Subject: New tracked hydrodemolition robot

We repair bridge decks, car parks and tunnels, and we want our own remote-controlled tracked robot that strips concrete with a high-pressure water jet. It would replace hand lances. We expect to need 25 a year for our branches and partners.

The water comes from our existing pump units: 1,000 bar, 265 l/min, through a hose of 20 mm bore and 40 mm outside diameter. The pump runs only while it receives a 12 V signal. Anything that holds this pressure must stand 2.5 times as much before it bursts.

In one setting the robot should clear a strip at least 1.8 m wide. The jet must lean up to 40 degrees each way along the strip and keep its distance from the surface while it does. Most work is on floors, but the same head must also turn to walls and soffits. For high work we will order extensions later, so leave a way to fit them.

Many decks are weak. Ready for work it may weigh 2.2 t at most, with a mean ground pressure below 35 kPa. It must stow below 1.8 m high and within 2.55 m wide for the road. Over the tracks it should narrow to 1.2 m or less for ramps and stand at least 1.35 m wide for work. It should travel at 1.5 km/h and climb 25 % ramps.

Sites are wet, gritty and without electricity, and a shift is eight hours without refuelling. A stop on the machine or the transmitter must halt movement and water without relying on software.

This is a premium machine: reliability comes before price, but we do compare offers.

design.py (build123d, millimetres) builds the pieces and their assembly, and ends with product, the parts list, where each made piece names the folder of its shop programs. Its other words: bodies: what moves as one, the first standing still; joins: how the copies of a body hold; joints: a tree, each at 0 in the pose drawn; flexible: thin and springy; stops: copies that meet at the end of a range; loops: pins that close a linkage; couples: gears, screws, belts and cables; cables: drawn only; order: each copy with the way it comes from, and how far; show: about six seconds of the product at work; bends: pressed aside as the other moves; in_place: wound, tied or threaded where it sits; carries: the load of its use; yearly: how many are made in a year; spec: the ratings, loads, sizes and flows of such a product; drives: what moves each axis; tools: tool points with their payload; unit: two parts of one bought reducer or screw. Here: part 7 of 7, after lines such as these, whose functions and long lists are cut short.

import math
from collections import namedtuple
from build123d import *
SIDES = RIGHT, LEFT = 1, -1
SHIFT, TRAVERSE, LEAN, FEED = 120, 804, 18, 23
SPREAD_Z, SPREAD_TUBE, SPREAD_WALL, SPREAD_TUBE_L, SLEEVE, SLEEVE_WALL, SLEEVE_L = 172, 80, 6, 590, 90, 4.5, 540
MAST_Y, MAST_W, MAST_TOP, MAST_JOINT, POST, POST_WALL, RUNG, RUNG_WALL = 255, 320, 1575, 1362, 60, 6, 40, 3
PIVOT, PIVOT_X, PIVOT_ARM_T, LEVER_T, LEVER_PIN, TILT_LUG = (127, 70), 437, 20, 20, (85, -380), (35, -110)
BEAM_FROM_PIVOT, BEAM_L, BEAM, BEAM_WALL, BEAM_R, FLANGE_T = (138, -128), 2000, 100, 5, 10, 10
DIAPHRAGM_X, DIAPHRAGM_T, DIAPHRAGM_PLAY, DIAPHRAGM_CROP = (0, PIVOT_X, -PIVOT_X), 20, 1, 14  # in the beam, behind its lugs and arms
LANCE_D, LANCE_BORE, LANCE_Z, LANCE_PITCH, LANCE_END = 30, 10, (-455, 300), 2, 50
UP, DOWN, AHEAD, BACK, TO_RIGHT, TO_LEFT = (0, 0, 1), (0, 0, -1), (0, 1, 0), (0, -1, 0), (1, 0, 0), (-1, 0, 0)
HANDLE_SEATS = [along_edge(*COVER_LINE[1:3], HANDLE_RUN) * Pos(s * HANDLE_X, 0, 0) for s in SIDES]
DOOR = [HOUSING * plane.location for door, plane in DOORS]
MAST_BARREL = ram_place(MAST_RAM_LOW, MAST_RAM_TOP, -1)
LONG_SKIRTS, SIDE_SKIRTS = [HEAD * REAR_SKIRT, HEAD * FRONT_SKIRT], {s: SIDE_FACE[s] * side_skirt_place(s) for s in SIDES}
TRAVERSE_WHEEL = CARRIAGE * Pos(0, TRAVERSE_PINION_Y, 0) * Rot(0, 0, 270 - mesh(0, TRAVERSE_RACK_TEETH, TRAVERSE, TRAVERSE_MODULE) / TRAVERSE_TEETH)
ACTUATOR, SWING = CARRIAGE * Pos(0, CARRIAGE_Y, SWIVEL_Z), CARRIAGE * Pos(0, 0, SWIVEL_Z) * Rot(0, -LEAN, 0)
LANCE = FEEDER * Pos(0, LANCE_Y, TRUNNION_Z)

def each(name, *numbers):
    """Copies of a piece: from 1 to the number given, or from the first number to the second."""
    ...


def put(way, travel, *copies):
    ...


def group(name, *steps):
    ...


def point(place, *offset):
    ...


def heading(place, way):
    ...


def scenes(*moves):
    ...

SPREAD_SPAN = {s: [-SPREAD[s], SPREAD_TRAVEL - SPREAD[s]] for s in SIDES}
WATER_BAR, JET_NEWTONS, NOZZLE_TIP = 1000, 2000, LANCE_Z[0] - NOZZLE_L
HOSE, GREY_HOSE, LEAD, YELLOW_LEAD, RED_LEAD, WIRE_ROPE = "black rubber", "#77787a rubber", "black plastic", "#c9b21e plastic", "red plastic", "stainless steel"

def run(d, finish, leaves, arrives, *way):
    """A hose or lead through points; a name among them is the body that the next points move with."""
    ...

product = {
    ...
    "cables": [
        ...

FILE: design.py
        run(11, HOSE, UP, (0, -0.98, 0.22), "lift", (-213, 448, 740), (-206, 475, 813), (-188, 520, 831), (-100, 557, 845), (101, 557, 852), (302, 551, 856),
            (322, 552, 850), "saddle", (347, 557, 811), (331, 563, 782), (301, 571, 769), (172, 603, 761), (124, 690, 770), "rotator", (54, 785, 762), (33, 850, 730),
            (35, 964, 563), "tilt barrel", (88, 1003, 466), (120, 945, 452)),  # tilt cylinder, through the rotator's middle
        run(11, HOSE, UP, BACK, "lift", (-229, 332, 720), (-231, 296, 950), (-225, 240, 1083), (-221, 181, 1105)),  # lift motor
        run(11, HOSE, UP, AHEAD, "lift", (-229, 348, 720), (-224, 393, 801), (-209, 511, 797), (-271, 544, 797), (-399, 530, 806), (-474, 539, 810), (-494, 587, 812)),  # shift motor
        run(11, HOSE, UP, TO_RIGHT, "lift", (-229, 432, 740), (-236, 383, 806), (-245, 320, 742), (-261, 402, 619), (-382, 530, 550), (-520, 659, 530), "saddle",
            (-398, 740, 519), (-180, 730, 520)),  # rotator motor
        run(11, HOSE, UP, (0, -0.98, 0.22), "lift", (-229, 448, 740), (-218, 477, 808), (-203, 516, 835), (-99, 540, 849), (101, 540, 850), (298, 536, 857),
            (329, 535, 846), "saddle", (350, 543, 811), (335, 551, 781), (300, 556, 765), (169, 584, 767), (104, 690, 772), "rotator", (38, 785, 762), (17, 850, 730),
            (21, 961, 560), "tilt barrel", (91, 989, 427), (120, 937, 417)),  # tilt cylinder, through the rotator's middle
        run(6, YELLOW_LEAD, UP, BACK, "lift", (-221, 340, 720), (-229, 307, 947), (-223, 231, 1161), (-221, 181, 1180)),  # lift encoder
        run(5, YELLOW_LEAD, UP, TO_RIGHT, "lift", (-221, 340, 720), (-228, 372, 949), (-236, 383, 1110), (-238, 385, 1170), (-228, 385, 1198), (-204, 385, 1205)),  # mast end switch
        run(6, YELLOW_LEAD, UP, AHEAD, "lift", (-221, 340, 720), (-228, 402, 816), (-220, 502, 811), (-274, 545, 834), (-399, 556, 815), (-435, 563, 813),
            (-445, 587, 812)),  # shift encoder
        run(6, YELLOW_LEAD, UP, TO_RIGHT, "lift", (-221, 440, 740), (-240, 402, 800), (-246, 375, 725), (-258, 427, 620), (-391, 551, 542), (-500, 670, 520), "saddle",
            (-390, 748, 500), (-180, 745, 500)),  # rotator encoder
        run(6, YELLOW_LEAD, UP, TO_RIGHT, "lift", (-221, 440, 740), (-227, 477, 814), (-216, 514, 827), (-101, 526, 848), (301, 524, 849), "saddle", (402, 540, 821),
            (308, 547, 768), (150, 587, 771), (101, 687, 763), "rotator", (29, 784, 759), (9, 850, 726), (12, 930, 540), "tilt barrel", (59, 932, 452), (105, 931, 437)),  # tilt sensor
        # From the hose arm to the lance carriage, in a bow over the hood, long enough for the whole traverse, shift and turn
        run(12, HOSE, (0.75, 0.15, 0.65), AHEAD, "lift", (593, 635, 1322), (688, 647, 1360), (781, 804, 1261), (648, 1153, 1247), (516, 1523, 1166), "carriage",
            (505, 1648, 1076), (587, 1508, 982), (828, 1143, 1024), (964, 1028, 961), (942, 1110, 827)),  # traverse motor
        run(12, HOSE, (0.75, 0.15, 0.65), TO_RIGHT, "lift", (582, 656, 1314), (696, 648, 1339), (781, 804, 1237), (648, 1153, 1219), (564, 1421, 1153), "carriage",
            (563, 1519, 1079), (607, 1420, 1009), (754, 1080, 1019), (837, 916, 937), (831, 923, 800), (737, 995, 562), (806, 1064, 490)),  # swivel actuator
        run(12, HOSE, (0.86, 0.51, 0), (-0.95, 0, -0.31), "lift", (553, 807, 1368), (626, 902, 1361), (620, 1142, 1248), (382, 1720, 1151), "carriage",
            (366, 1845, 1058), (465, 1711, 969), (811, 1294, 1010), "feed slide", (969, 1236, 926), (966, 1242, 905), (910, 1257, 871)),  # feed cylinder
        run(12, HOSE, (0.86, 0.51, 0), (0.95, 0, 0.31), "lift", (537, 823, 1354), (616, 907, 1342), (620, 1141, 1219), (371, 1737, 1132), "carriage", (370, 1837, 1053),
            (412, 1735, 984), (650, 1330, 930), "feed slide", (682, 1253, 705), (702, 1259, 572), (752, 1261, 563)),  # oscillator motor
        run(12, HOSE, (0.75, 0.15, 0.65), AHEAD, "lift", (577, 651, 1322), (672, 663, 1360), (781, 804, 1285), (662, 1159, 1247), (531, 1529, 1165), "carriage",
            (520, 1657, 1072), (586, 1506, 969), (801, 1145, 1025), (911, 1029, 958), (906, 1110, 827)),  # traverse motor
        run(12, HOSE, (0.75, 0.15, 0.65), TO_RIGHT, "lift", (598, 640, 1314), (685, 661, 1327), (775, 800, 1251), (666, 1156, 1220), (577, 1426, 1159), "carriage",
            (576, 1527, 1076), (618, 1420, 1017), (735, 1084, 1024), (820, 917, 934), (814, 922, 800), (724, 976, 561), (806, 1036, 490)),  # swivel actuator
        run(12, HOSE, (0.86, 0.51, 0), (-0.95, 0, -0.31), "lift", (537, 823, 1368), (628, 899, 1344), (630, 1153, 1243), (478, 1633, 1186), "carriage",
            (455, 1773, 1077), (504, 1644, 987), (799, 1306, 994), "feed slide", (1008, 1217, 885), (1074, 1248, 759), (1045, 1257, 720), (970, 1257, 688)),  # feed cylinder
        run(12, HOSE, (0.86, 0.51, 0), (0.95, 0, 0.31), "lift", (553, 807, 1354), (621, 904, 1325), (634, 1146, 1214), (381, 1737, 1127), "carriage", (387, 1858, 1052),
            (434, 1739, 989), (620, 1328, 946), "feed slide", (669, 1229, 703), (701, 1231, 567), (752, 1233, 563)),  # oscillator motor
        run(6, LEAD, (0.75, 0.15, 0.65), BACK, "lift", (585, 643, 1322), (680, 651, 1368), (793, 806, 1273), (660, 1172, 1226), (478, 1641, 1141), "carriage",
            (466, 1746, 1068), (563, 1629, 984), (750, 1329, 997), (927, 1277, 873), (924, 1224, 789)),  # traverse encoder
        run(6, LEAD, (0.75, 0.15, 0.65), AHEAD, "lift", (585, 643, 1322), (685, 643, 1331), (773, 809, 1223), (646, 1143, 1233), (608, 1358, 1165), "carriage",
            (580, 1458, 1098), (687, 1345, 1052), (745, 1059, 1008), (820, 896, 925), (850, 914, 621), (915, 938, 516), (924, 992, 505)),  # attack angle encoder
        run(6, LEAD, (0.86, 0.51, 0), (0.31, 0, -0.95), "lift", (545, 815, 1362), (624, 900, 1335), (630, 1145, 1228), (367, 1802, 1137), "carriage", (357, 1922, 1054),
            (440, 1797, 982), (732, 1302, 1022), "feed slide", (878, 1257, 881)),  # feed sensor
        run(6, LEAD, (0.86, 0.51, 0), (0.31, 0, -0.95), "lift", (545, 815, 1362), (611, 903, 1325), (614, 1139, 1232), (377, 1740, 1135), "carriage", (364, 1871, 1055),
            (461, 1731, 985), (675, 1320, 952), "feed slide", (765, 1247, 599)),  # oscillator encoder
        # Cabinet and engine harness
        run(10, RED_LEAD, (-0.91, -0.41, 0), UP, "chassis", (88, -778, 409), (48, -796, 412), (9, -814, 439), (0, -820, 484), (39, -817, 563), (280, -800, 720),
            (332, -793, 854)),  # battery to isolator
        run(10, LEAD, AHEAD, BACK, "chassis", (-95, -767, 409), (-83, -700, 414), (-46, -630, 411), (-13, -563, 383), (-33, -476, 340), (-110, -250, 333),
            (-137, -148, 403), (-132, -144, 474), (-105, -172, 545), (-90, -240, 585)),  # battery to engine block
        run(10, RED_LEAD, DOWN, TO_LEFT, "chassis", (367, -793, 854), (329, -839, 797), (270, -885, 893), (200, -863, 1118), (50, -819, 1163), (4, -764, 1145),
            (-8, -700, 1090), (-4, -625, 900), (10, -562, 770), (78, -528, 722), (44, -495, 714)),  # isolator to starter
        run(8, RED_LEAD, DOWN, UP, "chassis", (367, -793, 854), (390, -810, 836), (410, -816, 900), (398, -810, 956), (378, -793, 984)),  # isolator to engine relay box
        run(5, LEAD, DOWN, UP, "chassis", (196, -793, 949), (225, -800, 920), (290, -800, 950), (312, -793, 984)),  # start and glow relays' coils
        run(8, RED_LEAD, DOWN, TO_RIGHT, "chassis", (345, -793, 984), (315, -830, 955), (230, -850, 1030), (130, -840, 1135), (22, -815, 1150), (8, -765, 1148), (6, -690, 1060),
            (2, -620, 840), (-30, -560, 745), (-85, -515, 716), (-50, -495, 714)),  # start solenoid
        run(9, RED_LEAD, DOWN, TO_RIGHT, "chassis", (345, -793, 984), (310, -838, 950), (222, -860, 1030), (125, -852, 1145), (10, -822, 1165), (-8, -765, 1162), (-25, -700, 1135),
            (-90, -610, 1105), (-190, -545, 1085), (-235, -400, 1020), (-228, -325, 950), (-205, -330, 915)),  # glow plugs
        run(6, RED_LEAD, DOWN, TO_LEFT, "chassis", (345, -793, 984), (320, -846, 945), (226, -872, 1030), (128, -862, 1155), (5, -830, 1172), (-10, -765, 1167), (-32, -705, 1145),
            (-95, -618, 1116), (-200, -550, 1098), (-250, -380, 1020), (-146, -215, 934), (-124, -177, 849), (-172, -173, 815)),  # alternator
        run(6, RED_LEAD, DOWN, AHEAD, "chassis", (367, -793, 854), (342, -805, 809), (235, -843, 840), (193, -790, 854)),  # main fuse to relay board
        run(6, LEAD, (0.91, -0.41, 0), AHEAD, "chassis", (-88, -778, 409), (-41, -799, 412), (-8, -814, 443), (-6, -814, 483), (26, -813, 562), (178, -835, 718),
            (195, -838, 820), (193, -790, 846)),  # battery to relay board
        run(8, LEAD, BACK, UP, "chassis", (67, -790, 857), (83, -823, 879), (93, -822, 898), (101, -793, 949)),  # relay board to controller: supply and outputs
        run(6, LEAD, DOWN, UP, "chassis", (-260, -793, 984), (-201, -795, 922), (-22, -795, 899), (54, -793, 949)),  # receiver to controller: supply and CAN
        run(6, LEAD, DOWN, AHEAD, "chassis", (-260, -793, 984), (-210, -805, 899), (30, -837, 835), (67, -790, 833)),  # receiver's stop relays
        run(6, LEAD, BACK, (-0.3, -0.95, 0), "chassis", (63, -790, 812), (50, -825, 785), (15, -834, 650), (9, -826, 495), (-5, -818, 440), (-23, -789, 411),
            (-71, -701, 422), (-118, -668, 419), (-165, -666, 415), (-216, -715, 405), (-223, -880, 350), (-400, -1010, 140), (-780, -1050, 8), (-1015, -1160, 4)),  # relay board to the pump unit's run relay
        run(5, LEAD, BACK, DOWN, "chassis", (79, -790, 812), (45, -848, 812), (-72, -848, 895), (-42, -828, 1135), (-12, -765, 1152), (-18, -690, 1120), (-80, -600, 1100),
            (-180, -530, 1075), (-205, -410, 1030), (-160, -238, 945), (-78, -226, 880), (-70, -228, 830)),  # relay board to the fuel solenoid

        run(4, LEAD, DOWN, UP, "chassis", (290, -805, 1213), (250, -830, 1180), (-150, -841, 1152), (-373, -816, 1023), (-352, -800, 942), (-320, -793, 984)),  # aerial
        run(7, LEAD, (0.71, 0.71, 0), AHEAD, "left door", (-387, -813, 1149), "chassis", (-322, -817, 1105), (-397, -806, 994), (-331, -798, 877), (-24, -839, 819),
            (55, -790, 833)),  # stop button, two channels
        run(5, LEAD, DOWN, AHEAD, "chassis", (378, -809, 1213), (360, -832, 1100), (291, -842, 900), (200, -841, 817), (168, -790, 812)),  # blue beacon
        run(5, LEAD, DOWN, AHEAD, "chassis", (381, -697, 1210), (339, -723, 1158), (151, -727, 1159), (31, -735, 1164), (12, -766, 1162), (21, -830, 1128),
            (7, -849, 895), (149, -848, 797), (184, -790, 812)),  # amber beacon, unplugged at the beacon when the cover comes off
        run(8, LEAD, BACK, TO_RIGHT, "chassis", (147, -790, 812), (111, -853, 817), (-11, -852, 901), (-18, -826, 1111), (-15, -766, 1149), (-9, -690, 1100),
            (4, -610, 870), (8, -562, 820), (50, -535, 800), (200, -530, 820), (300, -430, 868), (330, -369, 870), (360, -360, 865)),  # oil cooler fan
        run(10, LEAD, BACK, TO_RIGHT, "chassis", (115, -790, 812), (77, -858, 815), (-38, -856, 901), (-22, -834, 1124), (4, -765, 1157), (8, -673, 1103),
            (4, -561, 900), (127, -544, 619), (184, -466, 518), (213, -436, 501), (260, -422, 495)),  # switched supply to the right bank
        run(10, LEAD, BACK, TO_LEFT, "chassis", (97, -790, 812), (55, -858, 803), (-60, -856, 890), (-34, -831, 1133), (-6, -767, 1153), (5, -673, 1059),
            (-7, -564, 831), (-128, -549, 641), (-177, -474, 556), (-214, -432, 506), (-260, -422, 495)),  # switched supply to the left bank
        run(7, YELLOW_LEAD, DOWN, TO_RIGHT, "chassis", (149, -793, 949), (108, -830, 912), (20, -852, 980), (4, -830, 1140), (0, -766, 1166), (0, -689, 1143),
            (-2, -618, 1081), (1, -551, 931), (143, -535, 604), (184, -450, 519), (207, -407, 498), (260, -390, 495)),  # CAN to the right bank and its sensors
        run(7, YELLOW_LEAD, DOWN, TO_LEFT, "chassis", (149, -793, 949), (107, -838, 895), (3, -867, 978), (-9, -834, 1148), (-6, -767, 1163), (-4, -682, 1130),
            (-12, -558, 780), (-141, -544, 614), (-190, -464, 550), (-210, -407, 506), (-260, -390, 495)),  # CAN to the left bank and its sensors
        run(6, LEAD, TO_RIGHT, DOWN, "chassis", (420, -422, 495), (458, -421, 554), (395, -398, 625), (353, -377, 675), (361, -369, 770), (312, -351, 817),
            (290, -345, 768)),  # dump valve
        run(8, LEAD, DOWN, DOWN, "chassis", (196, -793, 949), (163, -851, 897), (59, -880, 999), (19, -835, 1132), (-4, -767, 1146), (-10, -680, 1130), (-95, -590, 1100),
            (-215, -440, 1050), (-167, -232, 945), (-98, -220, 876), (-90, -222, 830)),  # engine's oil pressure and coolant temperature
        run(5, LEAD, DOWN, TO_RIGHT, "chassis", (196, -793, 949), (178, -861, 894), (70, -886, 999), (23, -852, 1157), (12, -766, 1142), (41, -712, 1140),
            (200, -677, 1161), (317, -665, 1170)),  # filter blockage switch
        run(5, LEAD, DOWN, TO_LEFT, "chassis", (196, -793, 949), (174, -871, 897), (49, -892, 1000), (10, -849, 1163), (-2, -765, 1172), (-20, -700, 1153),
            (-70, -669, 1137), (-115, -665, 1135)),  # fuel level
    ],
    "order": [
        {"put": ["Centre frame-1"]},
        put(TO_RIGHT, SLEEVE_L, *each("Frame sleeve", 4)),
        put(UP, 270, "Ram lug-1"),
        put(TO_RIGHT, 460, "Ram lug-2"),
        put(UP, 270, "Ram lug-3"),
        put(TO_LEFT, 460, "Ram lug-4"),
        put(AHEAD, 120, "Frame nose-1"),
        put(BACK, 20, "Frame tail-1"),
        put(UP, 130, "Frame cross plate-1"),
        put(UP, 100, *each("Ram lug", 5, 6)),
        put(UP, 30, *each("Frame top rail", 2)),
        put(UP, 30, *each("Pad bearer", 2)),
        put(UP, 20, *each("Outrigger", 4)),
        put(AHEAD, 20, *each("Lashing lug", 2)),
        put(BACK, 20, *each("Lashing lug", 3, 4)),
        put(UP, 20, *each("Grease nipple", 4)),
        put(TO_RIGHT, 20, "Hose grommet-1"),
        put(TO_LEFT, 20, "Hose grommet-2"),
        put(BACK, 20, "Earth lead grommet-1"),
        put(TO_RIGHT, 440, "Spread cylinder barrel-1", "Spread cylinder rod-1"),
        put(TO_LEFT, 440, "Spread cylinder barrel-2", "Spread cylinder rod-2"),
        {"put": ["Small ram pin-1"], "path": [[0.0, 0.0, 64.0], [30.0, 0.0, 0.0], [0.0, 0.0, 250.0]]},
        {"put": ["Small ram pin-2"], "path": [[0.0, 0.0, 64.0], [-60.0, 0.0, 0.0], [0.0, 0.0, 250.0]]},
        {"put": ["Circlip 20-1"], "path": [[0.0, 0.0, -37.0], [0.0, 700.0, 0.0]]},
        {"put": ["Circlip 20-2"], "path": [[0.0, 0.0, -37.0], [0.0, 560.0, 0.0]]},
        group("right track unit",
              {"put": ["Right track channel-1"]},
              put(AHEAD, 630, "Tensioner stop-1"),
              put(AHEAD, 200, *each("Idler guide", 2)),
              put(AHEAD, 20, *each("Roller rail", 2)),
              put(UP, 20, "Track end plate-1"),
              put(UP, 20, "Drive ring-1"),
              put(UP, 20, "Drive gusset-1"),
              put(BACK, 20, "Drive gusset-2"),
              put(UP, 20, "Ram lug-7"),
              put(AHEAD, 20, "Ram lug-8"),
              put(UP, 20, *each("Spread tube", 2)),
              put(TO_RIGHT, 160, "Travel motor-1", "Travel hub-1"),
              put(TO_LEFT, 120, *each("Drive screw, thread lock", 8)),
              put(TO_RIGHT, 130, "Sprocket-1"),
              put(TO_RIGHT, 150, *each("Sprocket screw, thread lock", 9)),
              group("right idler unit",
                    {"put": ["Idler axle-1", "Idler-1"]},
                    put(UP, 150, "Idler yoke-1"),
                    put(DOWN, 60, "Track tensioner-1"),
                    put(UP, 80, *each("Yoke screw, thread lock", 3))),
              put(AHEAD, 660, "@right idler unit"),
              {"put": ["Tensioner nut-1"], "path": [[0.0, -70.0, 0.0], [0.0, 0.0, -90.0]]},
              put(DOWN, 30, "Roller shaft-1", "Track roller-1"),
              put(DOWN, 30, "Roller shaft-2", "Track roller-2"),
              put(DOWN, 30, "Roller shaft-3", "Track roller-3"),
              put(DOWN, 30, "Roller shaft-4", "Track roller-4"),
              put(DOWN, 30, "Roller shaft-5", "Track roller-5"),
              put(DOWN, 50, *each("Roller screw, thread lock", 10)),
              put(TO_RIGHT, 20, "Track hatch-1"),
              put(TO_RIGHT, 20, *each("Hatch screw, thread lock", 2)),
              {"put": ["Rubber track-1"], "in_place": "wound"}),  # levered over sprocket and idler with the tensioner let off
        put(TO_RIGHT, 400, "@right track unit"),
        group("left track unit",
              {"put": ["Left track channel-1"]},
              put(AHEAD, 630, "Tensioner stop-2"),
              put(AHEAD, 200, *each("Idler guide", 3, 4)),
              put(AHEAD, 20, *each("Roller rail", 3, 4)),
              put(UP, 20, "Track end plate-2"),
              put(UP, 20, "Drive ring-2"),
              put(UP, 20, "Drive gusset-3"),
              put(BACK, 20, "Drive gusset-4"),
              put(UP, 20, "Ram lug-9"),
              put(AHEAD, 20, "Ram lug-10"),
              put(UP, 20, *each("Spread tube", 3, 4)),
              put(TO_LEFT, 160, "Travel motor-2", "Travel hub-2"),
              put(TO_RIGHT, 120, *each("Drive screw, thread lock", 9, 16)),
              put(TO_LEFT, 130, "Sprocket-2"),
              put(TO_LEFT, 150, *each("Sprocket screw, thread lock", 10, 18)),
              group("left idler unit",
                    {"put": ["Idler axle-2", "Idler-2"]},
                    put(UP, 150, "Idler yoke-2"),
                    put(DOWN, 60, "Track tensioner-2"),
                    put(UP, 80, *each("Yoke screw, thread lock", 4, 6))),
              put(AHEAD, 660, "@left idler unit"),
              {"put": ["Tensioner nut-2"], "path": [[0.0, -70.0, 0.0], [0.0, 0.0, -90.0]]},
              put(DOWN, 30, "Roller shaft-6", "Track roller-6"),
              put(DOWN, 30, "Roller shaft-7", "Track roller-7"),
              put(DOWN, 30, "Roller shaft-8", "Track roller-8"),
              put(DOWN, 30, "Roller shaft-9", "Track roller-9"),
              put(DOWN, 30, "Roller shaft-10", "Track roller-10"),
              put(DOWN, 50, *each("Roller screw, thread lock", 11, 20)),
              put(TO_LEFT, 20, "Track hatch-2"),
              put(TO_LEFT, 20, *each("Hatch screw, thread lock", 3, 4)),
              {"put": ["Rubber track-2"], "in_place": "wound"}),  # levered over sprocket and idler with the tensioner let off
        put(TO_LEFT, 490, "@left track unit"),
        {"put": ["Small ram pin-3"], "path": [[0.0, 0.0, 64.0], [-30.0, 0.0, 0.0], [0.0, 0.0, 10.0]]},
        {"put": ["Small ram pin-4"], "path": [[0.0, 0.0, 64.0], [30.0, 0.0, 0.0], [0.0, 0.0, 10.0]]},
        {"put": ["Circlip 20-3"], "path": [[0.0, 0.0, -21.0], [-30.0, 0.0, 0.0], [0.0, 10.0, 0.0]]},
        {"put": ["Circlip 20-4"], "path": [[0.0, 0.0, -61.0], [990.0, 0.0, 0.0]]},
        put(UP, 110, "Slide cylinder barrel-1", "Slide cylinder rod-1"),
        put(TO_RIGHT, 270, "Small ram pin-5"),
        put(TO_LEFT, 210, "Circlip 20-5"),
        put(UP, 70, "Deck-1"),
        put(UP, 30, *each("Deck bolt, thread lock", 6)),
        group("cabinet unit",
              {"put": ["Rear wall-1"]},
              put(AHEAD, 160, *each("Clinch nut", 4)),
              put(heading(DOOR[1], DOWN), 700, *each("Clinch nut", 5, 8)),
              put(heading(DOOR[1], TO_LEFT), 700, *each("Clinch nut", 9, 12)),
              put(AHEAD, 160, *each("Clinch nut", 29, 31)),
              put(heading(DOOR[1], DOWN), 700, "Clinch nut-32"),
              put(heading(DOOR[1], TO_LEFT), 700, "Clinch nut-33"),
              put(AHEAD, 160, "Rear apron-1"),
              put(BACK, 160, *each("Corner facet", 2)),
              put(AHEAD, 100, "Cabinet floor-1"),
              put(UP, 780, *each("Clinch nut", 34, 35)),
              group("bulkhead unit",
                    {"put": ["Bulkhead-1"]},
                    put(BACK, 20, *each("Clinch nut", 25, 28)),
                    put(AHEAD, 20, *each("Clinch nut", 59, 68)),
                    put(BACK, 20, *each("Standoff", 6))),
              put(AHEAD, 20, "@bulkhead unit"),
              put(BACK, 160, "Controller-1"),
              {"put": ["Radio receiver-1"], "path": [[0.0, -43.0, 0.0], [0.0, 0.0, 250.0]]},
              {"put": ["Battery isolator-1"], "path": [[0.0, -58.0, 0.0], [210.0, 0.0, 0.0]]},
              {"put": [*each("Cabinet screw, thread lock", 5, 8)], "path": [[0.0, -20.0, 0.0], [0.0, 0.0, 380.0]]},
              {"put": ["Engine relay box-1"], "path": [[0.0, -4.0, 0.0], [0.0, 0.0, 250.0]]},
              {"put": [*each("Cabinet screw, thread lock", 9, 10)], "path": [[0.0, -20.0, 0.0], [0.0, 0.0, 250.0]]},
              put(BACK, 160, *each("Cabinet screw, thread lock", 4)),
              put(AHEAD, 60, "Loom grommet-1"),
              put(BACK, 150, "Relay board-1"),
              put(BACK, 150, *each("Board screw, thread lock", 6)),
              put(BACK, 20, "Rear door seal-1"),
              put(heading(DOOR[1], UP), 20, "Corner door seal-1"),
              put(heading(DOOR[1], TO_RIGHT), 20, "Corner door seal-2"),
              group("rear door unit",
                    {"put": ["Rear door-1"]},
                    put(AHEAD, 20, *each("Clinch nut", 13, 16)),
                    put(BACK, 20, "Lock body-1", "Lock wing-1"),
                    put(BACK, 20, "Lock body-2", "Lock wing-2"),
                    put(AHEAD, 20, *each("Lock nut", 2)),
                    put(BACK, 20, "Hinge base-1", "Hinge leaf-1"),
                    put(BACK, 20, "Hinge base-2", "Hinge leaf-2"),
                    put(BACK, 30, *each("Hinge screw", 13, 16))),
              put(BACK, 20, "@rear door unit"),
              put(BACK, 40, *each("Hinge screw", 4)),
              {"put": ["Lock cam-1"], "path": [[0.0, 9.0, 0.0], [0.0, 0.0, 120.0]]},
              {"put": ["Lock cam-2"], "path": [[0.0, 9.0, 0.0], [0.0, 0.0, 400.0]]},
              group("right door unit",
                    {"put": ["Right corner door-1"]},
                    put(heading(DOOR[1], DOWN), 20, *each("Clinch nut", 17, 20)),
                    put(heading(DOOR[1], UP), 30, "Lock body-3", "Lock wing-3"),
                    put(heading(DOOR[1], UP), 30, "Lock body-4", "Lock wing-4"),
                    put(heading(DOOR[1], DOWN), 20, *each("Lock nut", 3, 4)),
                    put(heading(DOOR[1], UP), 20, "Hinge base-3", "Hinge leaf-3"),
                    put(heading(DOOR[1], UP), 20, "Hinge base-4", "Hinge leaf-4"),
                    put(heading(DOOR[1], UP), 30, *each("Hinge screw", 17, 20))),
              put(heading(DOOR[1], UP), 20, "@right door unit"),
              put(heading(DOOR[1], UP), 40, *each("Hinge screw", 5, 8)),
              {"put": ["Lock cam-3"], "path": [[-6.4, 6.4, 0.0], [0.0, 0.0, 460.0]]},
              {"put": ["Lock cam-4"], "path": [[-6.4, 6.4, 0.0], [0.0, 0.0, 90.0]]},
              group("left door unit",
                    {"put": ["Left corner door-1"]},
                    put(heading(DOOR[1], TO_LEFT), 20, *each("Clinch nut", 21, 24)),
                    put(heading(DOOR[1], TO_RIGHT), 30, "Lock body-5", "Lock wing-5"),
                    put(heading(DOOR[1], TO_RIGHT), 30, "Lock body-6", "Lock wing-6"),
                    put(heading(DOOR[1], TO_LEFT), 20, *each("Lock nut", 5, 6)),
                    put(heading(DOOR[1], TO_RIGHT), 30, "Stop button-1"),
                    put(heading(DOOR[1], TO_LEFT), 20, "Lock nut-7"),
                    put(heading(DOOR[1], TO_LEFT), 20, "Stop contacts-1"),
                    put(heading(DOOR[1], TO_RIGHT), 20, "Hinge base-5", "Hinge leaf-5"),
                    put(heading(DOOR[1], TO_RIGHT), 20, "Hinge base-6", "Hinge leaf-6"),
                    put(heading(DOOR[1], TO_RIGHT), 30, *each("Hinge screw", 21, 24))),
              put(heading(DOOR[1], TO_RIGHT), 60, "@left door unit"),
              put(heading(DOOR[1], TO_RIGHT), 40, *each("Hinge screw", 9, 12)),
              {"put": ["Lock cam-5"], "path": [[6.4, 6.4, 0.0], [0.0, 0.0, 90.0]]},
              {"put": ["Lock cam-6"], "path": [[6.4, 6.4, 0.0], [0.0, 0.0, 460.0]]},
              group("roof unit",
                    {"put": ["Roof-1"]},
                    put(UP, 20, "Beacon plate-1"),
                    put(UP, 30, "Blue beacon base-1", "Blue beacon lens-1"),
                    put(UP, 30, "Aerial-1"),
                    put(DOWN, 30, "Roof nut-1", "Roof nut-3")),
              put(UP, 30, "@roof unit"),
              put(BACK, 20, *each("Roof screw, thread lock", 3)),
              put(heading(DOOR[1], UP), 20, "Roof screw, thread lock-4"),
              put(heading(DOOR[1], TO_RIGHT), 20, "Roof screw, thread lock-5")),
        put(UP, 20, "@cabinet unit"),
        put(UP, 790, *each("Bulkhead screw, thread lock", 4)),
        put(DOWN, 80, "Battery lead grommet-1"),
        group("battery unit",
              {"put": ["Battery box-1"]},
              put(DOWN, 20, *each("Clinch nut", 36, 39)),
              {"put": ["Clinch nut-40"], "path": [[-7.0, 0.0, 0.0], [0.0, 0.0, 180.0]]},
              {"put": ["Clinch nut-41"], "path": [[-7.0, 0.0, 0.0], [0.0, 0.0, 70.0]]},
              {"put": ["Clinch nut-42"], "path": [[7.0, 0.0, 0.0], [0.0, 0.0, 180.0]]},
              {"put": ["Clinch nut-43"], "path": [[7.0, 0.0, 0.0], [0.0, 0.0, 70.0]]},
              put(TO_LEFT, 50, "Lead grommet-3"),
              put(UP, 230, "Battery-1"),
              put(UP, 230, *each("Battery screw, thread lock", 4))),
        put(BACK, 290, "@battery unit"),
        put(DOWN, 250, *each("Cabinet floor screw", 2), *each("Battery box screw, thread lock", 2)),
        put(BACK, 50, "Battery box lid-1"),
        put(TO_RIGHT, 380, *each("Battery lid screw, thread lock", 2)),
        put(TO_LEFT, 380, *each("Battery lid screw, thread lock", 3, 4)),
        group("oil tank",
              {"put": ["Tank back-1"]},
              put(AHEAD, 190, "Tank front-1"),
              put(AHEAD, 20, *each("Tank foot", 2)),
              put(UP, 20, "Tank spacer-1"),
              put(UP, 60, "Tank boss-1"),
              put(AHEAD, 20, "Tank boss-2"),
              put(DOWN, 20, "Tank boss-5"),
              put(UP, 60, "Filler neck-1"),
              put(AHEAD, 30, "Suction elbow-1")),
        {"put": ["@oil tank"], "path": [[0.0, 0.0, 25.0], [0.0, 50.0, 0.0]]},
        group("fuel tank",
              {"put": ["Tank back-2"]},
              put(AHEAD, 190, "Tank front-2"),
              put(AHEAD, 20, *each("Tank foot", 3, 4)),
              put(UP, 20, "Tank spacer-2"),
              put(UP, 60, "Tank boss-3"),
              put(AHEAD, 20, "Tank boss-4"),
              put(DOWN, 20, "Tank boss-6"),
              put(UP, 60, "Filler neck-2"),
              put(AHEAD, 30, "Fuel outlet-1")),
        {"put": ["@fuel tank"], "path": [[0.0, 0.0, 25.0], [0.0, 50.0, 0.0]]},
        put(DOWN, 40, *each("Drain plug", 2)),
        put(UP, 30, *each("Tank foot screw", 4)),
        put(UP, 20, *each("Hose grommet", 3, 4)),
        put(AHEAD, 210, "Tank tab screw-1"),
        {"put": ["Tank tab screw-2"], "path": [[0.0, 27.0, 0.0], [0.0, 0.0, 130.0]]},
        put(AHEAD, 210, "Tank tab screw-3"),
        {"put": ["Tank tab screw-4"], "path": [[0.0, 27.0, 0.0], [0.0, 0.0, 130.0]]},
        put(UP, 620, "Return filter-1", "Fuel sender-1"),
        put(UP, 20, *each("Manifold plate", 2)),
        put(UP, 220, *each("Manifold screw, thread lock", 4)),
        put(AHEAD, 20, *each("Lead grommet", 2)),
        put(AHEAD, 30, *each("Bulkhead union", 16)),
        {"put": ["Union nut-1"], "path": [[0.0, -26.0, 0.0], [0.0, 0.0, 180.0]]},
        {"put": ["Union nut-2"], "path": [[0.0, -26.0, 0.0], [0.0, 0.0, 140.0]]},
        {"put": ["Union nut-3"], "path": [[0.0, -26.0, 0.0], [0.0, 0.0, 110.0]]},
        {"put": ["Union nut-4"], "path": [[0.0, -26.0, 0.0], [0.0, 0.0, 80.0]]},
        {"put": ["Union nut-5"], "path": [[0.0, -26.0, 0.0], [0.0, 0.0, 180.0]]},
        {"put": ["Union nut-6"], "path": [[0.0, -26.0, 0.0], [0.0, 0.0, 140.0]]},
        {"put": ["Union nut-7"], "path": [[0.0, -26.0, 0.0], [0.0, 0.0, 110.0]]},
        {"put": ["Union nut-8"], "path": [[0.0, -26.0, 0.0], [0.0, 0.0, 80.0]]},
        {"put": ["Union nut-9"], "path": [[0.0, -26.0, 0.0], [0.0, 0.0, 180.0]]},
        {"put": ["Union nut-10"], "path": [[0.0, -26.0, 0.0], [0.0, 0.0, 140.0]]},
        {"put": ["Union nut-11"], "path": [[0.0, -26.0, 0.0], [0.0, 0.0, 110.0]]},
        {"put": ["Union nut-12"], "path": [[0.0, -26.0, 0.0], [0.0, 0.0, 80.0]]},
        {"put": ["Union nut-13"], "path": [[0.0, -26.0, 0.0], [0.0, 0.0, 180.0]]},
        {"put": ["Union nut-14"], "path": [[0.0, -26.0, 0.0], [0.0, 0.0, 140.0]]},
        {"put": ["Union nut-15"], "path": [[0.0, -26.0, 0.0], [0.0, 0.0, 110.0]]},
        {"put": ["Union nut-16"], "path": [[0.0, -26.0, 0.0], [0.0, 0.0, 80.0]]},
        put(UP, 20, *each("Valve bank", 2)),
        put(UP, 100, *each("Valve screw", 8)),
        put(UP, 40, "Mount foot-1", "Mount rubber-1", "Mount head-1"),
        put(UP, 40, "Mount foot-2", "Mount rubber-2", "Mount head-2"),
        put(UP, 40, "Mount foot-3", "Mount rubber-3", "Mount head-3"),
        put(UP, 40, "Mount foot-4", "Mount rubber-4", "Mount head-4"),
        group("power pack",
              {"put": ["Engine-1", "Engine fan-1", "Silencer-1", "Silencer jacket-1", "Air cleaner-1", "Starter-1", "Alternator-1"]},
              put(TO_RIGHT, 20, "Pump-1"),
              {"put": [*each("Pump screw, thread lock", 2)], "path": [[43.0, 0.0, 0.0], [0.0, 0.0, 110.0]]}),
        put(UP, 70, "@power pack"),
        {"put": ["Engine screw, thread lock-1"], "path": [[0.0, 0.0, 46.0], [-140.0, 0.0, 0.0]]},
        put(UP, 610, "Engine screw, thread lock-2"),
        {"put": ["Engine screw, thread lock-3"], "path": [[0.0, 0.0, 46.0], [-370.0, 0.0, 0.0]]},
        put(UP, 610, "Engine screw, thread lock-4"),
        group("oil cooler unit",
              {"put": ["Cooler stand-1"]},
              put(TO_LEFT, 50, "Oil cooler-1"),
              put(TO_RIGHT, 20, *each("Cooler screw, thread lock", 4))),
        put(TO_RIGHT, 20, "@oil cooler unit"),
        group("radiator unit",
              {"put": ["Cooler stand-2"]},
              put(TO_RIGHT, 50, "Radiator-1"),
              put(TO_LEFT, 20, *each("Cooler screw, thread lock", 5, 8))),
        put(TO_LEFT, 20, "@radiator unit"),
        {"put": ["Stand screw, thread lock-1"], "path": [[0.0, 0.0, 20.0], [0.0, 360.0, 0.0]]},
        {"put": ["Stand screw, thread lock-2"], "path": [[0.0, 0.0, 20.0], [0.0, 60.0, 0.0]]},
        {"put": ["Stand screw, thread lock-3"], "path": [[0.0, 0.0, 20.0], [0.0, 360.0, 0.0]]},
        {"put": ["Stand screw, thread lock-4"], "path": [[0.0, 0.0, 20.0], [0.0, 60.0, 0.0]]},
        group("mast slide unit",
              {"put": ["Mast slide-1"]},
              put(AHEAD, 20, *each("Slide lug", 2)),
              put(UP, 20, *each("Mast rest", 2)),
              put(UP, 20, *each("Mast lug", 6)),
              put(DOWN, 20, *each("Wear pad", 4)),
              put(UP, 20, *each("Wear pad", 5, 8)),
              put(TO_RIGHT, 20, *each("Side pad", 4)),
              put(TO_LEFT, 20, *each("Side pad", 5, 8)),
              put(UP, 30, "Slide grommet-1")),
        put(UP, 100, "@mast slide unit"),
        put(TO_RIGHT, 570, "Small ram pin-6"),
        put(TO_LEFT, 510, "Circlip 20-6"),
        put(UP, 20, *each("Slide way", 2)),
        put(UP, 20, *each("Slide cap", 2)),
        put(UP, 80, *each("Way bolt", 8)),
        group("base mast unit",
              {"put": ["Mast post-1"]},
              put(UP, 20, *each("Mast joint rung", 2)),
              put(AHEAD, 20, "Mast rung-1"),
              put(BACK, 20, "Mast rung-2"),
              put(UP, 20, *each("Mast rung", 3, 4)),
              put(AHEAD, 20, "Mast rung-5"),
              put(BACK, 20, "Mast rung-6"),
              put(UP, 20, *each("Mast rung", 7, 10)),
              put(UP, 50, *each("Mast sleeve", 4)),
              put(UP, 20, *each("Mast post", 2, 4)),
              put(AHEAD, 20, "Mast shoe-1"),
              put(BACK, 20, "Mast shoe-2"),
              put(AHEAD, 20, "Mast shoe-3"),
              put(BACK, 20, "Mast shoe-4"),
              put(AHEAD, 20, "Mast tongue-1"),
              put(BACK, 20, "Mast tongue-2"),
              put(AHEAD, 20, "Mast tongue-3"),
              put(BACK, 20, "Mast tongue-4"),
              put(UP, 70, *each("Mast spigot", 4)),
              put(TO_RIGHT, 20, "Mast bridge-1"),
              put(AHEAD, 20, *each("Mast lug", 7, 8)),
              put(BACK, 60, *each("Rack seat", 4)),
              put(UP, 20, *each("Lift rest", 2)),
              put(BACK, 40, "Mast rack-1"),
              put(AHEAD, 340, *each("Seat screw, thread lock", 8)),
              put(TO_RIGHT, 30, "Pivot bush-1"),
              put(TO_LEFT, 30, "Pivot bush-2"),
              put(heading(MAST_BARREL, TO_LEFT), 60, "Mast cylinder barrel-1", "Mast cylinder rod-1"),
              put(TO_RIGHT, 70, "Large ram pin-2"),
              put(TO_LEFT, 20, "Circlip 25-2")),
        put(UP, 60, "@base mast unit"),
        put(TO_RIGHT, 60, "Pivot pin-1"),
        put(TO_LEFT, 60, "Pivot pin-2"),
        {"put": ["Circlip 25-4"], "path": [[-21.0, 0.0, 0.0], [0.0, 10.0, 0.0]]},
        {"put": ["Circlip 25-5"], "path": [[21.0, 0.0, 0.0], [0.0, 10.0, 0.0]]},
        put(TO_RIGHT, 80, "Large ram pin-1"),
        put(TO_LEFT, 20, "Circlip 25-1"),
        group("mast top",
              {"put": ["Mast top post-1"]},
              put(UP, 20, *each("Mast joint rung", 3, 4)),
              put(UP, 20, *each("Mast rung", 11, 12)),
              put(DOWN, 50, *each("Mast sleeve", 5, 8)),
              put(UP, 20, *each("Mast top post", 2, 4)),
              put(UP, 20, *each("Mast tie", 2)),
              put(UP, 20, *each("Stop tie", 2), *each("Mast tie", 3, 4)),
              put(UP, 20, *each("Mast tie", 5, 6)),
              put(BACK, 60, "Rack seat-5"),
              put(BACK, 40, "Mast top rack-1"),
              put(AHEAD, 340, *each("Seat screw, thread lock", 9, 10))),
        put(UP, 70, "@mast top"),
        {"put": [*each("Mast washer", 2)], "path": [[0.0, 0.0, -5.0], [0.0, 10.0, 0.0]]},
        {"put": [*each("Mast washer", 3, 4)], "path": [[0.0, 0.0, -5.0], [0.0, -10.0, 0.0]]},
        {"put": [*each("Mast bolt", 2)], "path": [[0.0, 0.0, -150.0], [0.0, 10.0, 0.0]]},
        {"put": [*each("Mast bolt", 3, 4)], "path": [[0.0, 0.0, -150.0], [0.0, 30.0, 0.0], [0.0, 0.0, 120.0]]},
        {"put": [*each("Mast washer", 5, 8)], "path": [[0.0, 0.0, 62.0], [0.0, 10.0, 0.0]]},
        {"put": [*each("Mast nut", 4)], "path": [[0.0, 0.0, 34.0], [0.0, 10.0, 0.0]]},
        group("lift unit",
              {"put": ["Lift front-1"]},
              put(UP, 520, "Right lift cheek-1"),
              put(UP, 520, "Left lift cheek-1"),
              {"put": ["Follower boss-1"], "path": [[-13.0, 0.0, 0.0], [0.0, 0.0, 490.0]]},
              {"put": ["Follower boss-2"], "path": [[-13.0, 0.0, 0.0], [0.0, 0.0, 80.0]]},
              {"put": [*each("Follower boss", 3, 4)], "path": [[-13.0, 0.0, 0.0], [0.0, 0.0, 10.0]]},
              {"put": ["Follower boss-5"], "path": [[13.0, 0.0, 0.0], [0.0, 0.0, 490.0]]},
              {"put": ["Follower boss-6"], "path": [[13.0, 0.0, 0.0], [0.0, 0.0, 80.0]]},
              {"put": [*each("Follower boss", 7, 8)], "path": [[13.0, 0.0, 0.0], [0.0, 0.0, 10.0]]},
              put(UP, 110, *each("Stop lug", 2)),
              put(UP, 20, "Lift back-1"),
              put(UP, 20, "Shift tube-1"),
              put(UP, 20, "Shift motor plate-1"),
              put(UP, 20, "Shift tube-2"),
              put(UP, 20, "Shift bar-1"),
              put(AHEAD, 20, "Shift bar-2"),
              put(UP, 20, *each("Shift end", 2)),
              put(UP, 20, "Hose arm pad-1"),
              {"put": [*each("Pad shim", 4)], "path": [[-4.0, 0.0, 0.0], [0.0, 0.0, 10.0]]},
              {"put": [*each("Pad shim", 5, 8)], "path": [[4.0, 0.0, 0.0], [0.0, 0.0, 10.0]]},
              {"put": [*each("Wear pad", 9, 12)], "path": [[-16.0, 0.0, 0.0], [0.0, 0.0, 10.0]]},
              {"put": [*each("Wear pad", 13, 16)], "path": [[16.0, 0.0, 0.0], [0.0, 0.0, 10.0]]},
              {"put": ["Guide roller stud-1", "Guide roller-1"], "path": [[-71.0, 0.0, 0.0], [0.0, 0.0, 500.0]]},
              {"put": ["Guide roller stud-2", "Guide roller-2"], "path": [[-71.0, 0.0, 0.0], [0.0, 0.0, 90.0]]},
              {"put": ["Guide roller stud-3", "Guide roller-3"], "path": [[-71.0, 0.0, 0.0], [0.0, 0.0, 10.0]]},
              {"put": ["Guide roller stud-4", "Guide roller-4"], "path": [[-71.0, 0.0, 0.0], [0.0, 0.0, 10.0]]},
              {"put": ["Guide roller stud-5", "Guide roller-5"], "path": [[71.0, 0.0, 0.0], [0.0, 0.0, 500.0]]},
              {"put": ["Guide roller stud-6", "Guide roller-6"], "path": [[71.0, 0.0, 0.0], [0.0, 0.0, 90.0]]},
              {"put": ["Guide roller stud-7", "Guide roller-7"], "path": [[71.0, 0.0, 0.0], [0.0, 0.0, 10.0]]},
              {"put": ["Guide roller stud-8", "Guide roller-8"], "path": [[71.0, 0.0, 0.0], [0.0, 0.0, 10.0]]},
              {"put": ["Guide roller nut-1"], "path": [[38.0, 0.0, 0.0], [0.0, 0.0, 490.0]]},
              {"put": ["Guide roller nut-2"], "path": [[38.0, 0.0, 0.0], [0.0, 0.0, 80.0]]},
              put(TO_RIGHT, 30, *each("Guide roller nut", 3, 4)),
              {"put": ["Guide roller nut-5"], "path": [[-38.0, 0.0, 0.0], [0.0, 0.0, 490.0]]},
              {"put": ["Guide roller nut-6"], "path": [[-38.0, 0.0, 0.0], [0.0, 0.0, 80.0]]},
              put(TO_LEFT, 30, *each("Guide roller nut", 7, 8)),
              put(TO_LEFT, 20, "End switch-1"),
              {"put": ["Switch nut-1"], "path": [[7.0, 0.0, 0.0], [0.0, 0.0, 10.0]]},
              put(TO_LEFT, 40, "Switch nut-2"),
              put(TO_LEFT, 170, "Shift motor-1", "Shift motor shaft-1"),
              put(TO_RIGHT, 960, *each("Motor screw, thread lock", 3)),
              group("saddle unit",
                    {"put": ["Saddle-1"]},
                    put(UP, 20, "Nut bracket-1"),
                    put(BACK, 20, *each("Wear pad", 17, 20))),
              put(AHEAD, 20, "@saddle unit"),
              group("upper keeper unit",
                    {"put": ["Saddle keeper-1"]},
                    put(AHEAD, 20, *each("Pad shim", 9, 10)),
                    put(AHEAD, 20, *each("Pad shim", 13, 14)),
                    put(AHEAD, 20, *each("Wear pad", 25, 26))),
              put(UP, 20, "@upper keeper unit"),
              group("lower keeper unit",
                    {"put": ["Saddle keeper-2"]},
                    put(AHEAD, 20, *each("Pad shim", 11, 12)),
                    put(AHEAD, 20, *each("Pad shim", 15, 16)),
                    put(AHEAD, 20, *each("Wear pad", 27, 28))),
              put(DOWN, 20, "@lower keeper unit"),
              group("upper saddle block unit",
                    {"put": ["Saddle block-1"]},
                    put(DOWN, 20, *each("Wear pad", 21, 22))),
              put(UP, 20, "@upper saddle block unit"),
              group("lower saddle block unit",
                    {"put": ["Saddle block-2"]},
                    put(UP, 20, *each("Wear pad", 23, 24))),
              put(DOWN, 20, "@lower saddle block unit"),
              {"put": [*each("Saddle screw, thread lock", 4)], "path": [[0.0, -75.0, 0.0], [0.0, 0.0, 10.0]]},
              put(BACK, 70, *each("Saddle screw, thread lock", 5, 8)),
              put(TO_RIGHT, 930, "Lead screw-1", "Lead nut-1"),
              put(TO_RIGHT, 360, *each("Lead nut screw, thread lock", 4)),
              put(AHEAD, 20, "Shaft set screw, thread lock-1"),
              put(TO_RIGHT, 50, "Screw end support-1"),
              put(TO_RIGHT, 20, "Journal nut, thread lock-1"),
              put(TO_RIGHT, 30, "Support cap-1"),
              put(TO_RIGHT, 50, *each("Support screw", 4)),
              put(TO_LEFT, 110, "Lift gearbox-1", "Lift gearbox shaft-1"),
              put(TO_LEFT, 110, *each("Gearbox screw", 4))),
        put(UP, 720, "@lift unit"),
        put(TO_LEFT, 70, "Lift stop-1"),
        put(TO_RIGHT, 70, "Lift stop-2"),
        put(DOWN, 40, *each("Stop screw, thread lock", 4)),
        {"put": ["Lift pinion-1"], "path": [[45.0, 0.0, 0.0], [0.0, 0.0, 10.0]]},
        {"put": ["Pinion set screw, thread lock-1"], "path": [[0.0, -15.0, 1.0], [0.0, 0.0, 60.0]]},
        group("lift cover unit",
              {"put": ["Lift cover-1"]},
              put(UP, 20, *each("Lift cover side", 2)),
              put(UP, 20, *each("Hose saddle", 2)),
              put(UP, 20, *each("Hose saddle end", 2))),
        put(UP, 910, "@lift cover unit"),
        put(TO_RIGHT, 20, *each("Lift cover screw, thread lock", 3)),
        put(TO_LEFT, 20, *each("Lift cover screw, thread lock", 4, 6)),
        {"put": [*each("Lift cover screw, thread lock", 7, 10)], "path": [[0.0, -19.0, 0.0], [0.0, 0.0, 10.0]]},
        put(TO_LEFT, 20, "Hose clamp-1"),
        put(TO_LEFT, 80, *each("Hose clamp screw", 2)),
        {"put": ["Hose clamp nut-1"], "path": [[20.0, 0.0, 0.0], [0.0, 0.0, 100.0]]},
        {"put": ["Hose clamp nut-2"], "path": [[20.0, 0.0, 0.0], [0.0, 0.0, -120.0], [-200.0, 0.0, 0.0]]},
        group("hose arm unit",
              {"put": ["Hose arm plate-1"]},
              put(UP, 20, "Hose arm-1"),
              put(UP, 20, "Hose arm plate-2"),
              put(UP, 20, "Water swivel-1"),
              put(DOWN, 410, *each("Swivel screw", 4))),
        put(UP, 80, "@hose arm unit"),
        put(UP, 410, *each("Arm screw", 4)),
        put(AHEAD, 100, "Rotator housing-1", "Rotator ring-1"),
        put(AHEAD, 110, *each("Rotator bolt, thread lock", 9)),
        group("tilt bracket",
              {"put": ["Cross tube-1"]},
              put(TO_RIGHT, 30, "Pivot lug-1"),
              put(TO_LEFT, 910, *each("Pivot lug", 2, 4)),
              put(UP, 20, "Rotator disc-1"),
              put(AHEAD, 20, *each("Tilt lever", 2))),
        put(AHEAD, 20, "@tilt bracket"),
        put(AHEAD, 40, *each("Disc bolt, thread lock", 9)),
        put(AHEAD, 60, "Tilt cylinder barrel-1", "Tilt cylinder rod-1"),
        put(TO_RIGHT, 90, "Lever pin-1"),
        put(TO_LEFT, 20, "Circlip 25-8"),
        group("beam unit",
              {"put": ["Beam-1"]},
              put(TO_RIGHT, BEAM_L / 2 + DIAPHRAGM_T, "Beam diaphragm-1"),
              put(TO_RIGHT, BEAM_L / 2 + DIAPHRAGM_T - PIVOT_X, "Beam diaphragm-2"),
              put(TO_LEFT, BEAM_L / 2 + DIAPHRAGM_T - PIVOT_X, "Beam diaphragm-3"),
              put(BACK, 40, *each("Beam arm", 2)),
              put(BACK, 40, *each("Tilt lug", 2)),
              put(AHEAD, 20, "Rack ledge-1"),
              put(UP, 20, *each("Beam flange", 2)),
              put(AHEAD, 20, "Beam rack-1"),
              put(UP, 50, *each("Rack screw, thread lock", 11)),
              put(TO_LEFT, 20, "Buffer foot-1", "Buffer rubber-1"),
              put(TO_RIGHT, 20, "Buffer foot-2", "Buffer rubber-2"),
              put(TO_RIGHT, 30, "Pivot bush-3"),
              put(TO_LEFT, 30, "Pivot bush-4")),
        put(AHEAD, 70, "@beam unit"),
        put(TO_RIGHT, 60, "Pivot pin-3"),
        put(TO_LEFT, 60, "Pivot pin-4"),
        {"put": ["Circlip 25-6"], "path": [[-21.0, 0.0, 0.0], [0.0, 0.0, 10.0]]},
        {"put": ["Circlip 25-7"], "path": [[21.0, 0.0, 0.0], [0.0, 0.0, 10.0]]},
        {"put": ["Large ram pin-3"], "path": [[69.0, 0.0, 0.0], [0.0, 0.0, 10.0]]},
        {"put": ["Circlip 25-3"], "path": [[-21.0, 0.0, 0.0], [0.0, 0.0, 10.0]]},
        group("lance carriage",
              {"put": ["Carriage plate-1"]},
              put(UP, 100, "Motor shelf-1"),
              group("beam roller 1 unit",
                    {"put": ["Roller axle-1"]},
                    group("beam roller 1 with bearings",
                          {"put": ["Beam roller-1"]},
                          put(AHEAD, 20, "Roller bearing inner ring-1", "Roller bearing outer ring-1"),
                          put(BACK, 20, "Roller bearing inner ring-2", "Roller bearing outer ring-2")),
                    put(BACK, 80, "@beam roller 1 with bearings"),
                    put(BACK, 20, "Circlip 25-9"),
                    put(AHEAD, 20, "Axle shim-1")),
              put(UP, 20, "@beam roller 1 unit"),
              put(AHEAD, 40, "Axle bolt, thread lock-1"),
              group("beam roller 3 unit",
                    {"put": ["Roller axle-3"]},
                    group("beam roller 3 with bearings",
                          {"put": ["Beam roller-3"]},
                          put(AHEAD, 20, "Roller bearing inner ring-5", "Roller bearing outer ring-5"),
                          put(BACK, 20, "Roller bearing inner ring-6", "Roller bearing outer ring-6")),
                    put(BACK, 80, "@beam roller 3 with bearings"),
                    put(BACK, 20, "Circlip 25-11"),
                    put(AHEAD, 20, "Axle shim-3")),
              put(UP, 20, "@beam roller 3 unit"),
              put(AHEAD, 40, "Axle bolt, thread lock-3")),
        put(UP, 30, "@lance carriage"),
        group("beam roller 2 unit",
              {"put": ["Roller axle-2"]},
              group("beam roller 2 with bearings",
                    {"put": ["Beam roller-2"]},
                    put(AHEAD, 20, "Roller bearing inner ring-3", "Roller bearing outer ring-3"),
                    put(BACK, 20, "Roller bearing inner ring-4", "Roller bearing outer ring-4")),
              put(BACK, 80, "@beam roller 2 with bearings"),
              put(BACK, 20, "Circlip 25-10"),
              put(AHEAD, 20, "Axle shim-2")),
        put(DOWN, 30, "@beam roller 2 unit"),
        put(AHEAD, 40, "Axle bolt, thread lock-2"),
        group("beam roller 4 unit",
              {"put": ["Roller axle-4"]},
              group("beam roller 4 with bearings",
                    {"put": ["Beam roller-4"]},
                    put(AHEAD, 20, "Roller bearing inner ring-7", "Roller bearing outer ring-7"),
                    put(BACK, 20, "Roller bearing inner ring-8", "Roller bearing outer ring-8")),
              put(BACK, 80, "@beam roller 4 with bearings"),
              put(BACK, 20, "Circlip 25-12"),
              put(AHEAD, 20, "Axle shim-4")),
        put(DOWN, 30, "@beam roller 4 unit"),
        put(AHEAD, 40, "Axle bolt, thread lock-4"),
        put(BACK, 140, "Swivel actuator-1", "Swivel output-1"),
        put(AHEAD, 40, *each("Actuator screw, thread lock", 4)),
        group("swing frame",
              {"put": ["Swing plate-1"]},
              put(AHEAD, 20, "Feed anchor-1")),
        put(AHEAD, 20, "@swing frame"),
        put(AHEAD, 30, *each("Swing screw, thread lock", 4)),
        group("feed unit",
              {"put": ["Feed slide-1"]},
              put(UP, 20, *each("Lance fork", 2)),
              put(UP, 40, "Feed bracket-1"),
              {"put": ["Trunnion bush-1"], "path": [[-13.3, 0.0, -4.3], [0.0, 50.0, 0.0]]},
              {"put": ["Trunnion bush-2"], "path": [[13.3, 0.0, 4.3], [0.0, 0.0, 130.0]]}),
        put(AHEAD, 20, "Feed liner-1"),
        put(AHEAD, 20, "@feed unit"),
        put(TO_RIGHT, 110, "Feed gib-1"),
        put(TO_LEFT, 70, "Feed gib-2"),
        put(AHEAD, 170, *each("Gib screw, thread lock", 6)),
        put(AHEAD, 20, *each("Grease nipple", 5, 6)),
        group("oscillator unit",
              {"put": ["Oscillator motor-1", "Oscillator motor shaft-1"]},
              put(heading(SWING, TO_RIGHT), 30, "Eccentric-1"),
              put(BACK, 20, "Eccentric set screw, thread lock-1")),
        put(heading(SWING, TO_LEFT), 60, "@oscillator unit"),
        {"put": ["Motor screw, thread lock-4"], "path": [[27.6, 0.0, 9.0], [0.0, 0.0, 50.0]]},
        {"put": ["Motor screw, thread lock-5"], "path": [[43.7, 0.0, 14.2], [0.0, 120.0, 0.0]]},
        {"put": ["Motor screw, thread lock-6"], "path": [[27.6, 0.0, 9.0], [0.0, 0.0, 30.0]]},
        group("holder frame",
              {"put": ["Lance holder-1"]},
              put(UP, 20, "Holder lever-1")),
        put(AHEAD, 110, "@holder frame"),
        put(heading(SWING, TO_RIGHT), 20, "Trunnion-1"),
        put(heading(SWING, TO_LEFT), 20, "Trunnion-2"),
        put(heading(SWING, TO_RIGHT), 40, "Trunnion bolt, thread lock-1"),
        put(heading(SWING, TO_LEFT), 40, "Trunnion bolt, thread lock-2"),
        group("link unit",
              {"put": ["Oscillator link-1"]},
              put(heading(SWING, TO_RIGHT), 20, "Link bearing inner ring-1", "Link bearing outer ring-1"),
              put(heading(SWING, TO_RIGHT), 20, "Link bearing inner ring-2", "Link bearing outer ring-2"),
              put(heading(SWING, TO_LEFT), 20, *each("Link sleeve", 2))),
        put(heading(SWING, UP), 20, "@link unit"),
        put(heading(SWING, TO_RIGHT), 30, *each("Link washer", 2)),
        put(heading(SWING, TO_RIGHT), 50, *each("Link screw, thread lock", 2)),
        put(heading(SWING, UP), 320, "Feed cylinder barrel-1", "Feed cylinder rod-1"),
        put(heading(SWING, UP), 270, *each("Feed screw, thread lock", 2)),
        put(heading(SWING, DOWN), 30, "Feed rod nut-1"),
        group("traverse drive unit",
              {"put": ["Traverse motor-1", "Traverse motor shaft-1"]},
              put(DOWN, 50, "Traverse pinion-1"),
              put(heading(TRAVERSE_WHEEL, TO_LEFT), 40, "Pinion set screw, thread lock-2")),
        put(UP, 150, "@traverse drive unit"),
        {"put": ["Motor washer-1"], "path": [[0.0, 0.0, 5.0], [0.0, 140.0, 0.0]]},
        {"put": ["Motor washer-2"], "path": [[0.0, 0.0, 5.0], [0.0, -80.0, 0.0]]},
        {"put": ["Traverse motor screw, thread lock-1"], "path": [[0.0, 0.0, 45.0], [0.0, 140.0, 0.0]]},
        {"put": ["Traverse motor screw, thread lock-2"], "path": [[0.0, 0.0, 45.0], [0.0, -80.0, 0.0]]},
        group("hood unit",
              {"put": ["Hood end-1"]},
              put(UP, 20, "Hood rear-1"),
              put(UP, 20, "Hood front-1"),
              put(UP, 20, "Hood end-2"),
              put(heading(LONG_SKIRTS[0], DOWN), 270, "Rear skirt-1"),
              put(heading(LONG_SKIRTS[1], DOWN), 20, "Front skirt-1"),
              put(heading(LONG_SKIRTS[0], DOWN), 260, "Long clamp strip-1"),
              put(heading(LONG_SKIRTS[1], DOWN), 20, "Long clamp strip-2"),
              put(heading(LONG_SKIRTS[0], UP), 30, *each("Skirt screw", 8)),
              put(heading(LONG_SKIRTS[1], UP), 160, *each("Skirt screw", 9, 16))),
        put(AHEAD, 20, "@hood unit"),
        put(TO_RIGHT, 30, *each("Hood bolt, thread lock", 3)),
        put(TO_LEFT, 30, *each("Hood bolt, thread lock", 4, 6)),
        put(heading(SWING, UP), 550, "Lance-1"),
        put(AHEAD, 20, *each("Lance clamp screw, thread lock", 2)),
        put(heading(SWING, DOWN), 430, "Lance collar-1"),
        put(heading(SWING, UP), 50, "Lance coupling-1"),
        put(heading(SWING, DOWN), 20, "Nozzle-1"),
        put(heading(SWING, DOWN), 95, "Nozzle nut-1"),
        put(BACK, 20, "Slot lip-1"),
        put(AHEAD, 20, "Slot lip-2"),
        put(DOWN, 20, *each("Long clamp strip", 3, 4)),
        {"put": [*each("Lip screw, thread lock", 16)], "path": [[0.0, 0.0, 40.0], [0.0, 520.0, 0.0]]},
        group("right side cover unit",
              {"put": ["Right side cover-1"]},
              put(UP, 20, "Side cover rim-1"),
              put(UP, 160, *each("Side cover tab", 2)),
              put(heading(SIDE_SKIRTS[RIGHT], DOWN), 20, "Side skirt-1"),
              put(heading(SIDE_SKIRTS[RIGHT], DOWN), 20, "Side clamp strip-1"),
              put(heading(SIDE_SKIRTS[RIGHT], UP), 200, *each("Skirt screw", 17, 20))),
        put(TO_RIGHT, 20, "@right side cover unit"),
        put(TO_RIGHT, 110, *each("Side cover screw, thread lock", 2)),
        group("left side cover unit",
              {"put": ["Left side cover-1"]},
              put(UP, 20, "Side cover rim-2"),
              put(UP, 160, *each("Side cover tab", 3, 4)),
              put(heading(SIDE_SKIRTS[LEFT], DOWN), 20, "Side skirt-2"),
              put(heading(SIDE_SKIRTS[LEFT], DOWN), 20, "Side clamp strip-2"),
              put(heading(SIDE_SKIRTS[LEFT], UP), 200, *each("Skirt screw", 21, 24))),
        put(TO_LEFT, 20, "@left side cover unit"),
        put(TO_LEFT, 110, *each("Side cover screw, thread lock", 3, 4)),

        group("engine cover unit",
              {"put": ["Engine cover-1"]},
              put(UP, 20, "Right cover side-1"),
              put(UP, 20, "Left cover side-1"),
              {"put": [*each("Clinch nut", 44, 45)], "path": [[-7.0, 0.0, 0.0], [0.0, -610.0, 0.0]]},
              {"put": [*each("Clinch nut", 46, 47)], "path": [[-7.0, 0.0, 0.0], [0.0, -220.0, 0.0]]},
              {"put": [*each("Clinch nut", 48, 49)], "path": [[7.0, 0.0, 0.0], [0.0, -610.0, 0.0]]},
              {"put": [*each("Clinch nut", 50, 51)], "path": [[7.0, 0.0, 0.0], [0.0, -220.0, 0.0]]},
              {"put": ["Clinch nut-52"], "path": [[-7.0, 0.0, 0.0], [0.0, -50.0, 0.0]]},
              {"put": ["Clinch nut-53"], "path": [[-7.0, 0.0, 0.0], [0.0, -670.0, 0.0]]},
              {"put": ["Clinch nut-54"], "path": [[7.0, 0.0, 0.0], [0.0, -50.0, 0.0]]},
              {"put": ["Clinch nut-55"], "path": [[7.0, 0.0, 0.0], [0.0, -670.0, 0.0]]},
              {"put": ["Clinch nut-56"], "path": [[-7.0, 0.0, 0.0], [0.0, -320.0, 0.0]]},
              {"put": [*each("Clinch nut", 57, 58)], "path": [[-7.0, 0.0, 0.0], [0.0, -270.0, 0.0]]},
              put(TO_RIGHT, 20, "Grille-1"),
              put(TO_LEFT, 20, "Grille-2"),
              put(TO_RIGHT, 20, *each("Grille screw, thread lock", 4)),
              put(TO_LEFT, 20, *each("Grille screw, thread lock", 5, 8)),
              put(heading(HANDLE_SEATS[0], UP), 20, *each("Cover handle", 2)),
              put(heading(HANDLE_SEATS[0], DOWN), 20, *each("Handle screw, thread lock", 4)),
              put(UP, 20, *each("Filler cover", 2)),
              put(TO_RIGHT, 20, *each("Latch keeper", 2)),
              put(TO_LEFT, 20, *each("Latch keeper", 3, 4)),
              put(TO_RIGHT, 20, *each("Keeper screw, thread lock", 2)),
              put(TO_LEFT, 20, *each("Keeper screw, thread lock", 3, 4)),
              put(UP, 30, "Amber beacon base-1", "Amber beacon lens-1"),
              put(DOWN, 780, "Roof nut-2")),
        put(UP, 780, "@engine cover unit"),
        group("tail pipe unit",
              {"put": ["Tail flange-1"]},
              put(TO_RIGHT, 70, "Tail pipe-1")),
        put(TO_RIGHT, 70, "@tail pipe unit"),
        put(TO_RIGHT, 20, *each("Tail screw", 3)),
        put(BACK, 150, "Cover latch-1"),
        put(TO_RIGHT, 40, "Cover latch-2"),
        put(BACK, 150, "Cover latch-3"),
        put(TO_LEFT, 40, "Cover latch-4"),
        put((0.7071, 0.0, 0.7071), 180, *each("Latch screw", 2)),
        put((-0.7071, 0.0, 0.7071), 180, *each("Latch screw", 3, 4)),
    ],
    "show": scenes(
        (1.6, {"traverse": -1400, "oscillator": 1440}),
        (0.6, {"attack angle": -2 * LEAN, "right drive": 45, "left drive": 45, "oscillator": 1980}),
        (1.4, {"traverse": -200, "oscillator": 3240}),
        (1.4, {"lift": 350, "head tilt": 80, "side shift": -SHIFT, "mast slide": 240, "right spread": SPREAD_SPAN[RIGHT][1] - 20, "left spread": SPREAD_SPAN[LEFT][1] - 20}),
        (1.4, {"rotation": 25, "mast tilt": 4, "traverse": -TRAVERSE, "attack angle": -LEAN, "lance feed": 100, "oscillator": 4320}),
    ),
    "spec": {
        "grams": 1900000,  # ready for work, with oil, fuel, coolant and hoses
        "size": [None, None, MAST_TOP], "volts": 12, "use": "vehicle, outdoor, wet",
        "loads": [{"on": "Nozzle-1", "newtons": JET_NEWTONS, "way": heading(LANCE, UP), "at": point(LANCE, 0, 0, NOZZLE_TIP)}, {"in": "Lance-1", "bar": WATER_BAR}],
        "flows": [{"of": "water", "bar": WATER_BAR, "in": point(LANCE, 0, 0, LANCE_Z[1] + 70), "out": point(LANCE, 0, 0, NOZZLE_TIP + 3), "bore": 3}],
    },
}
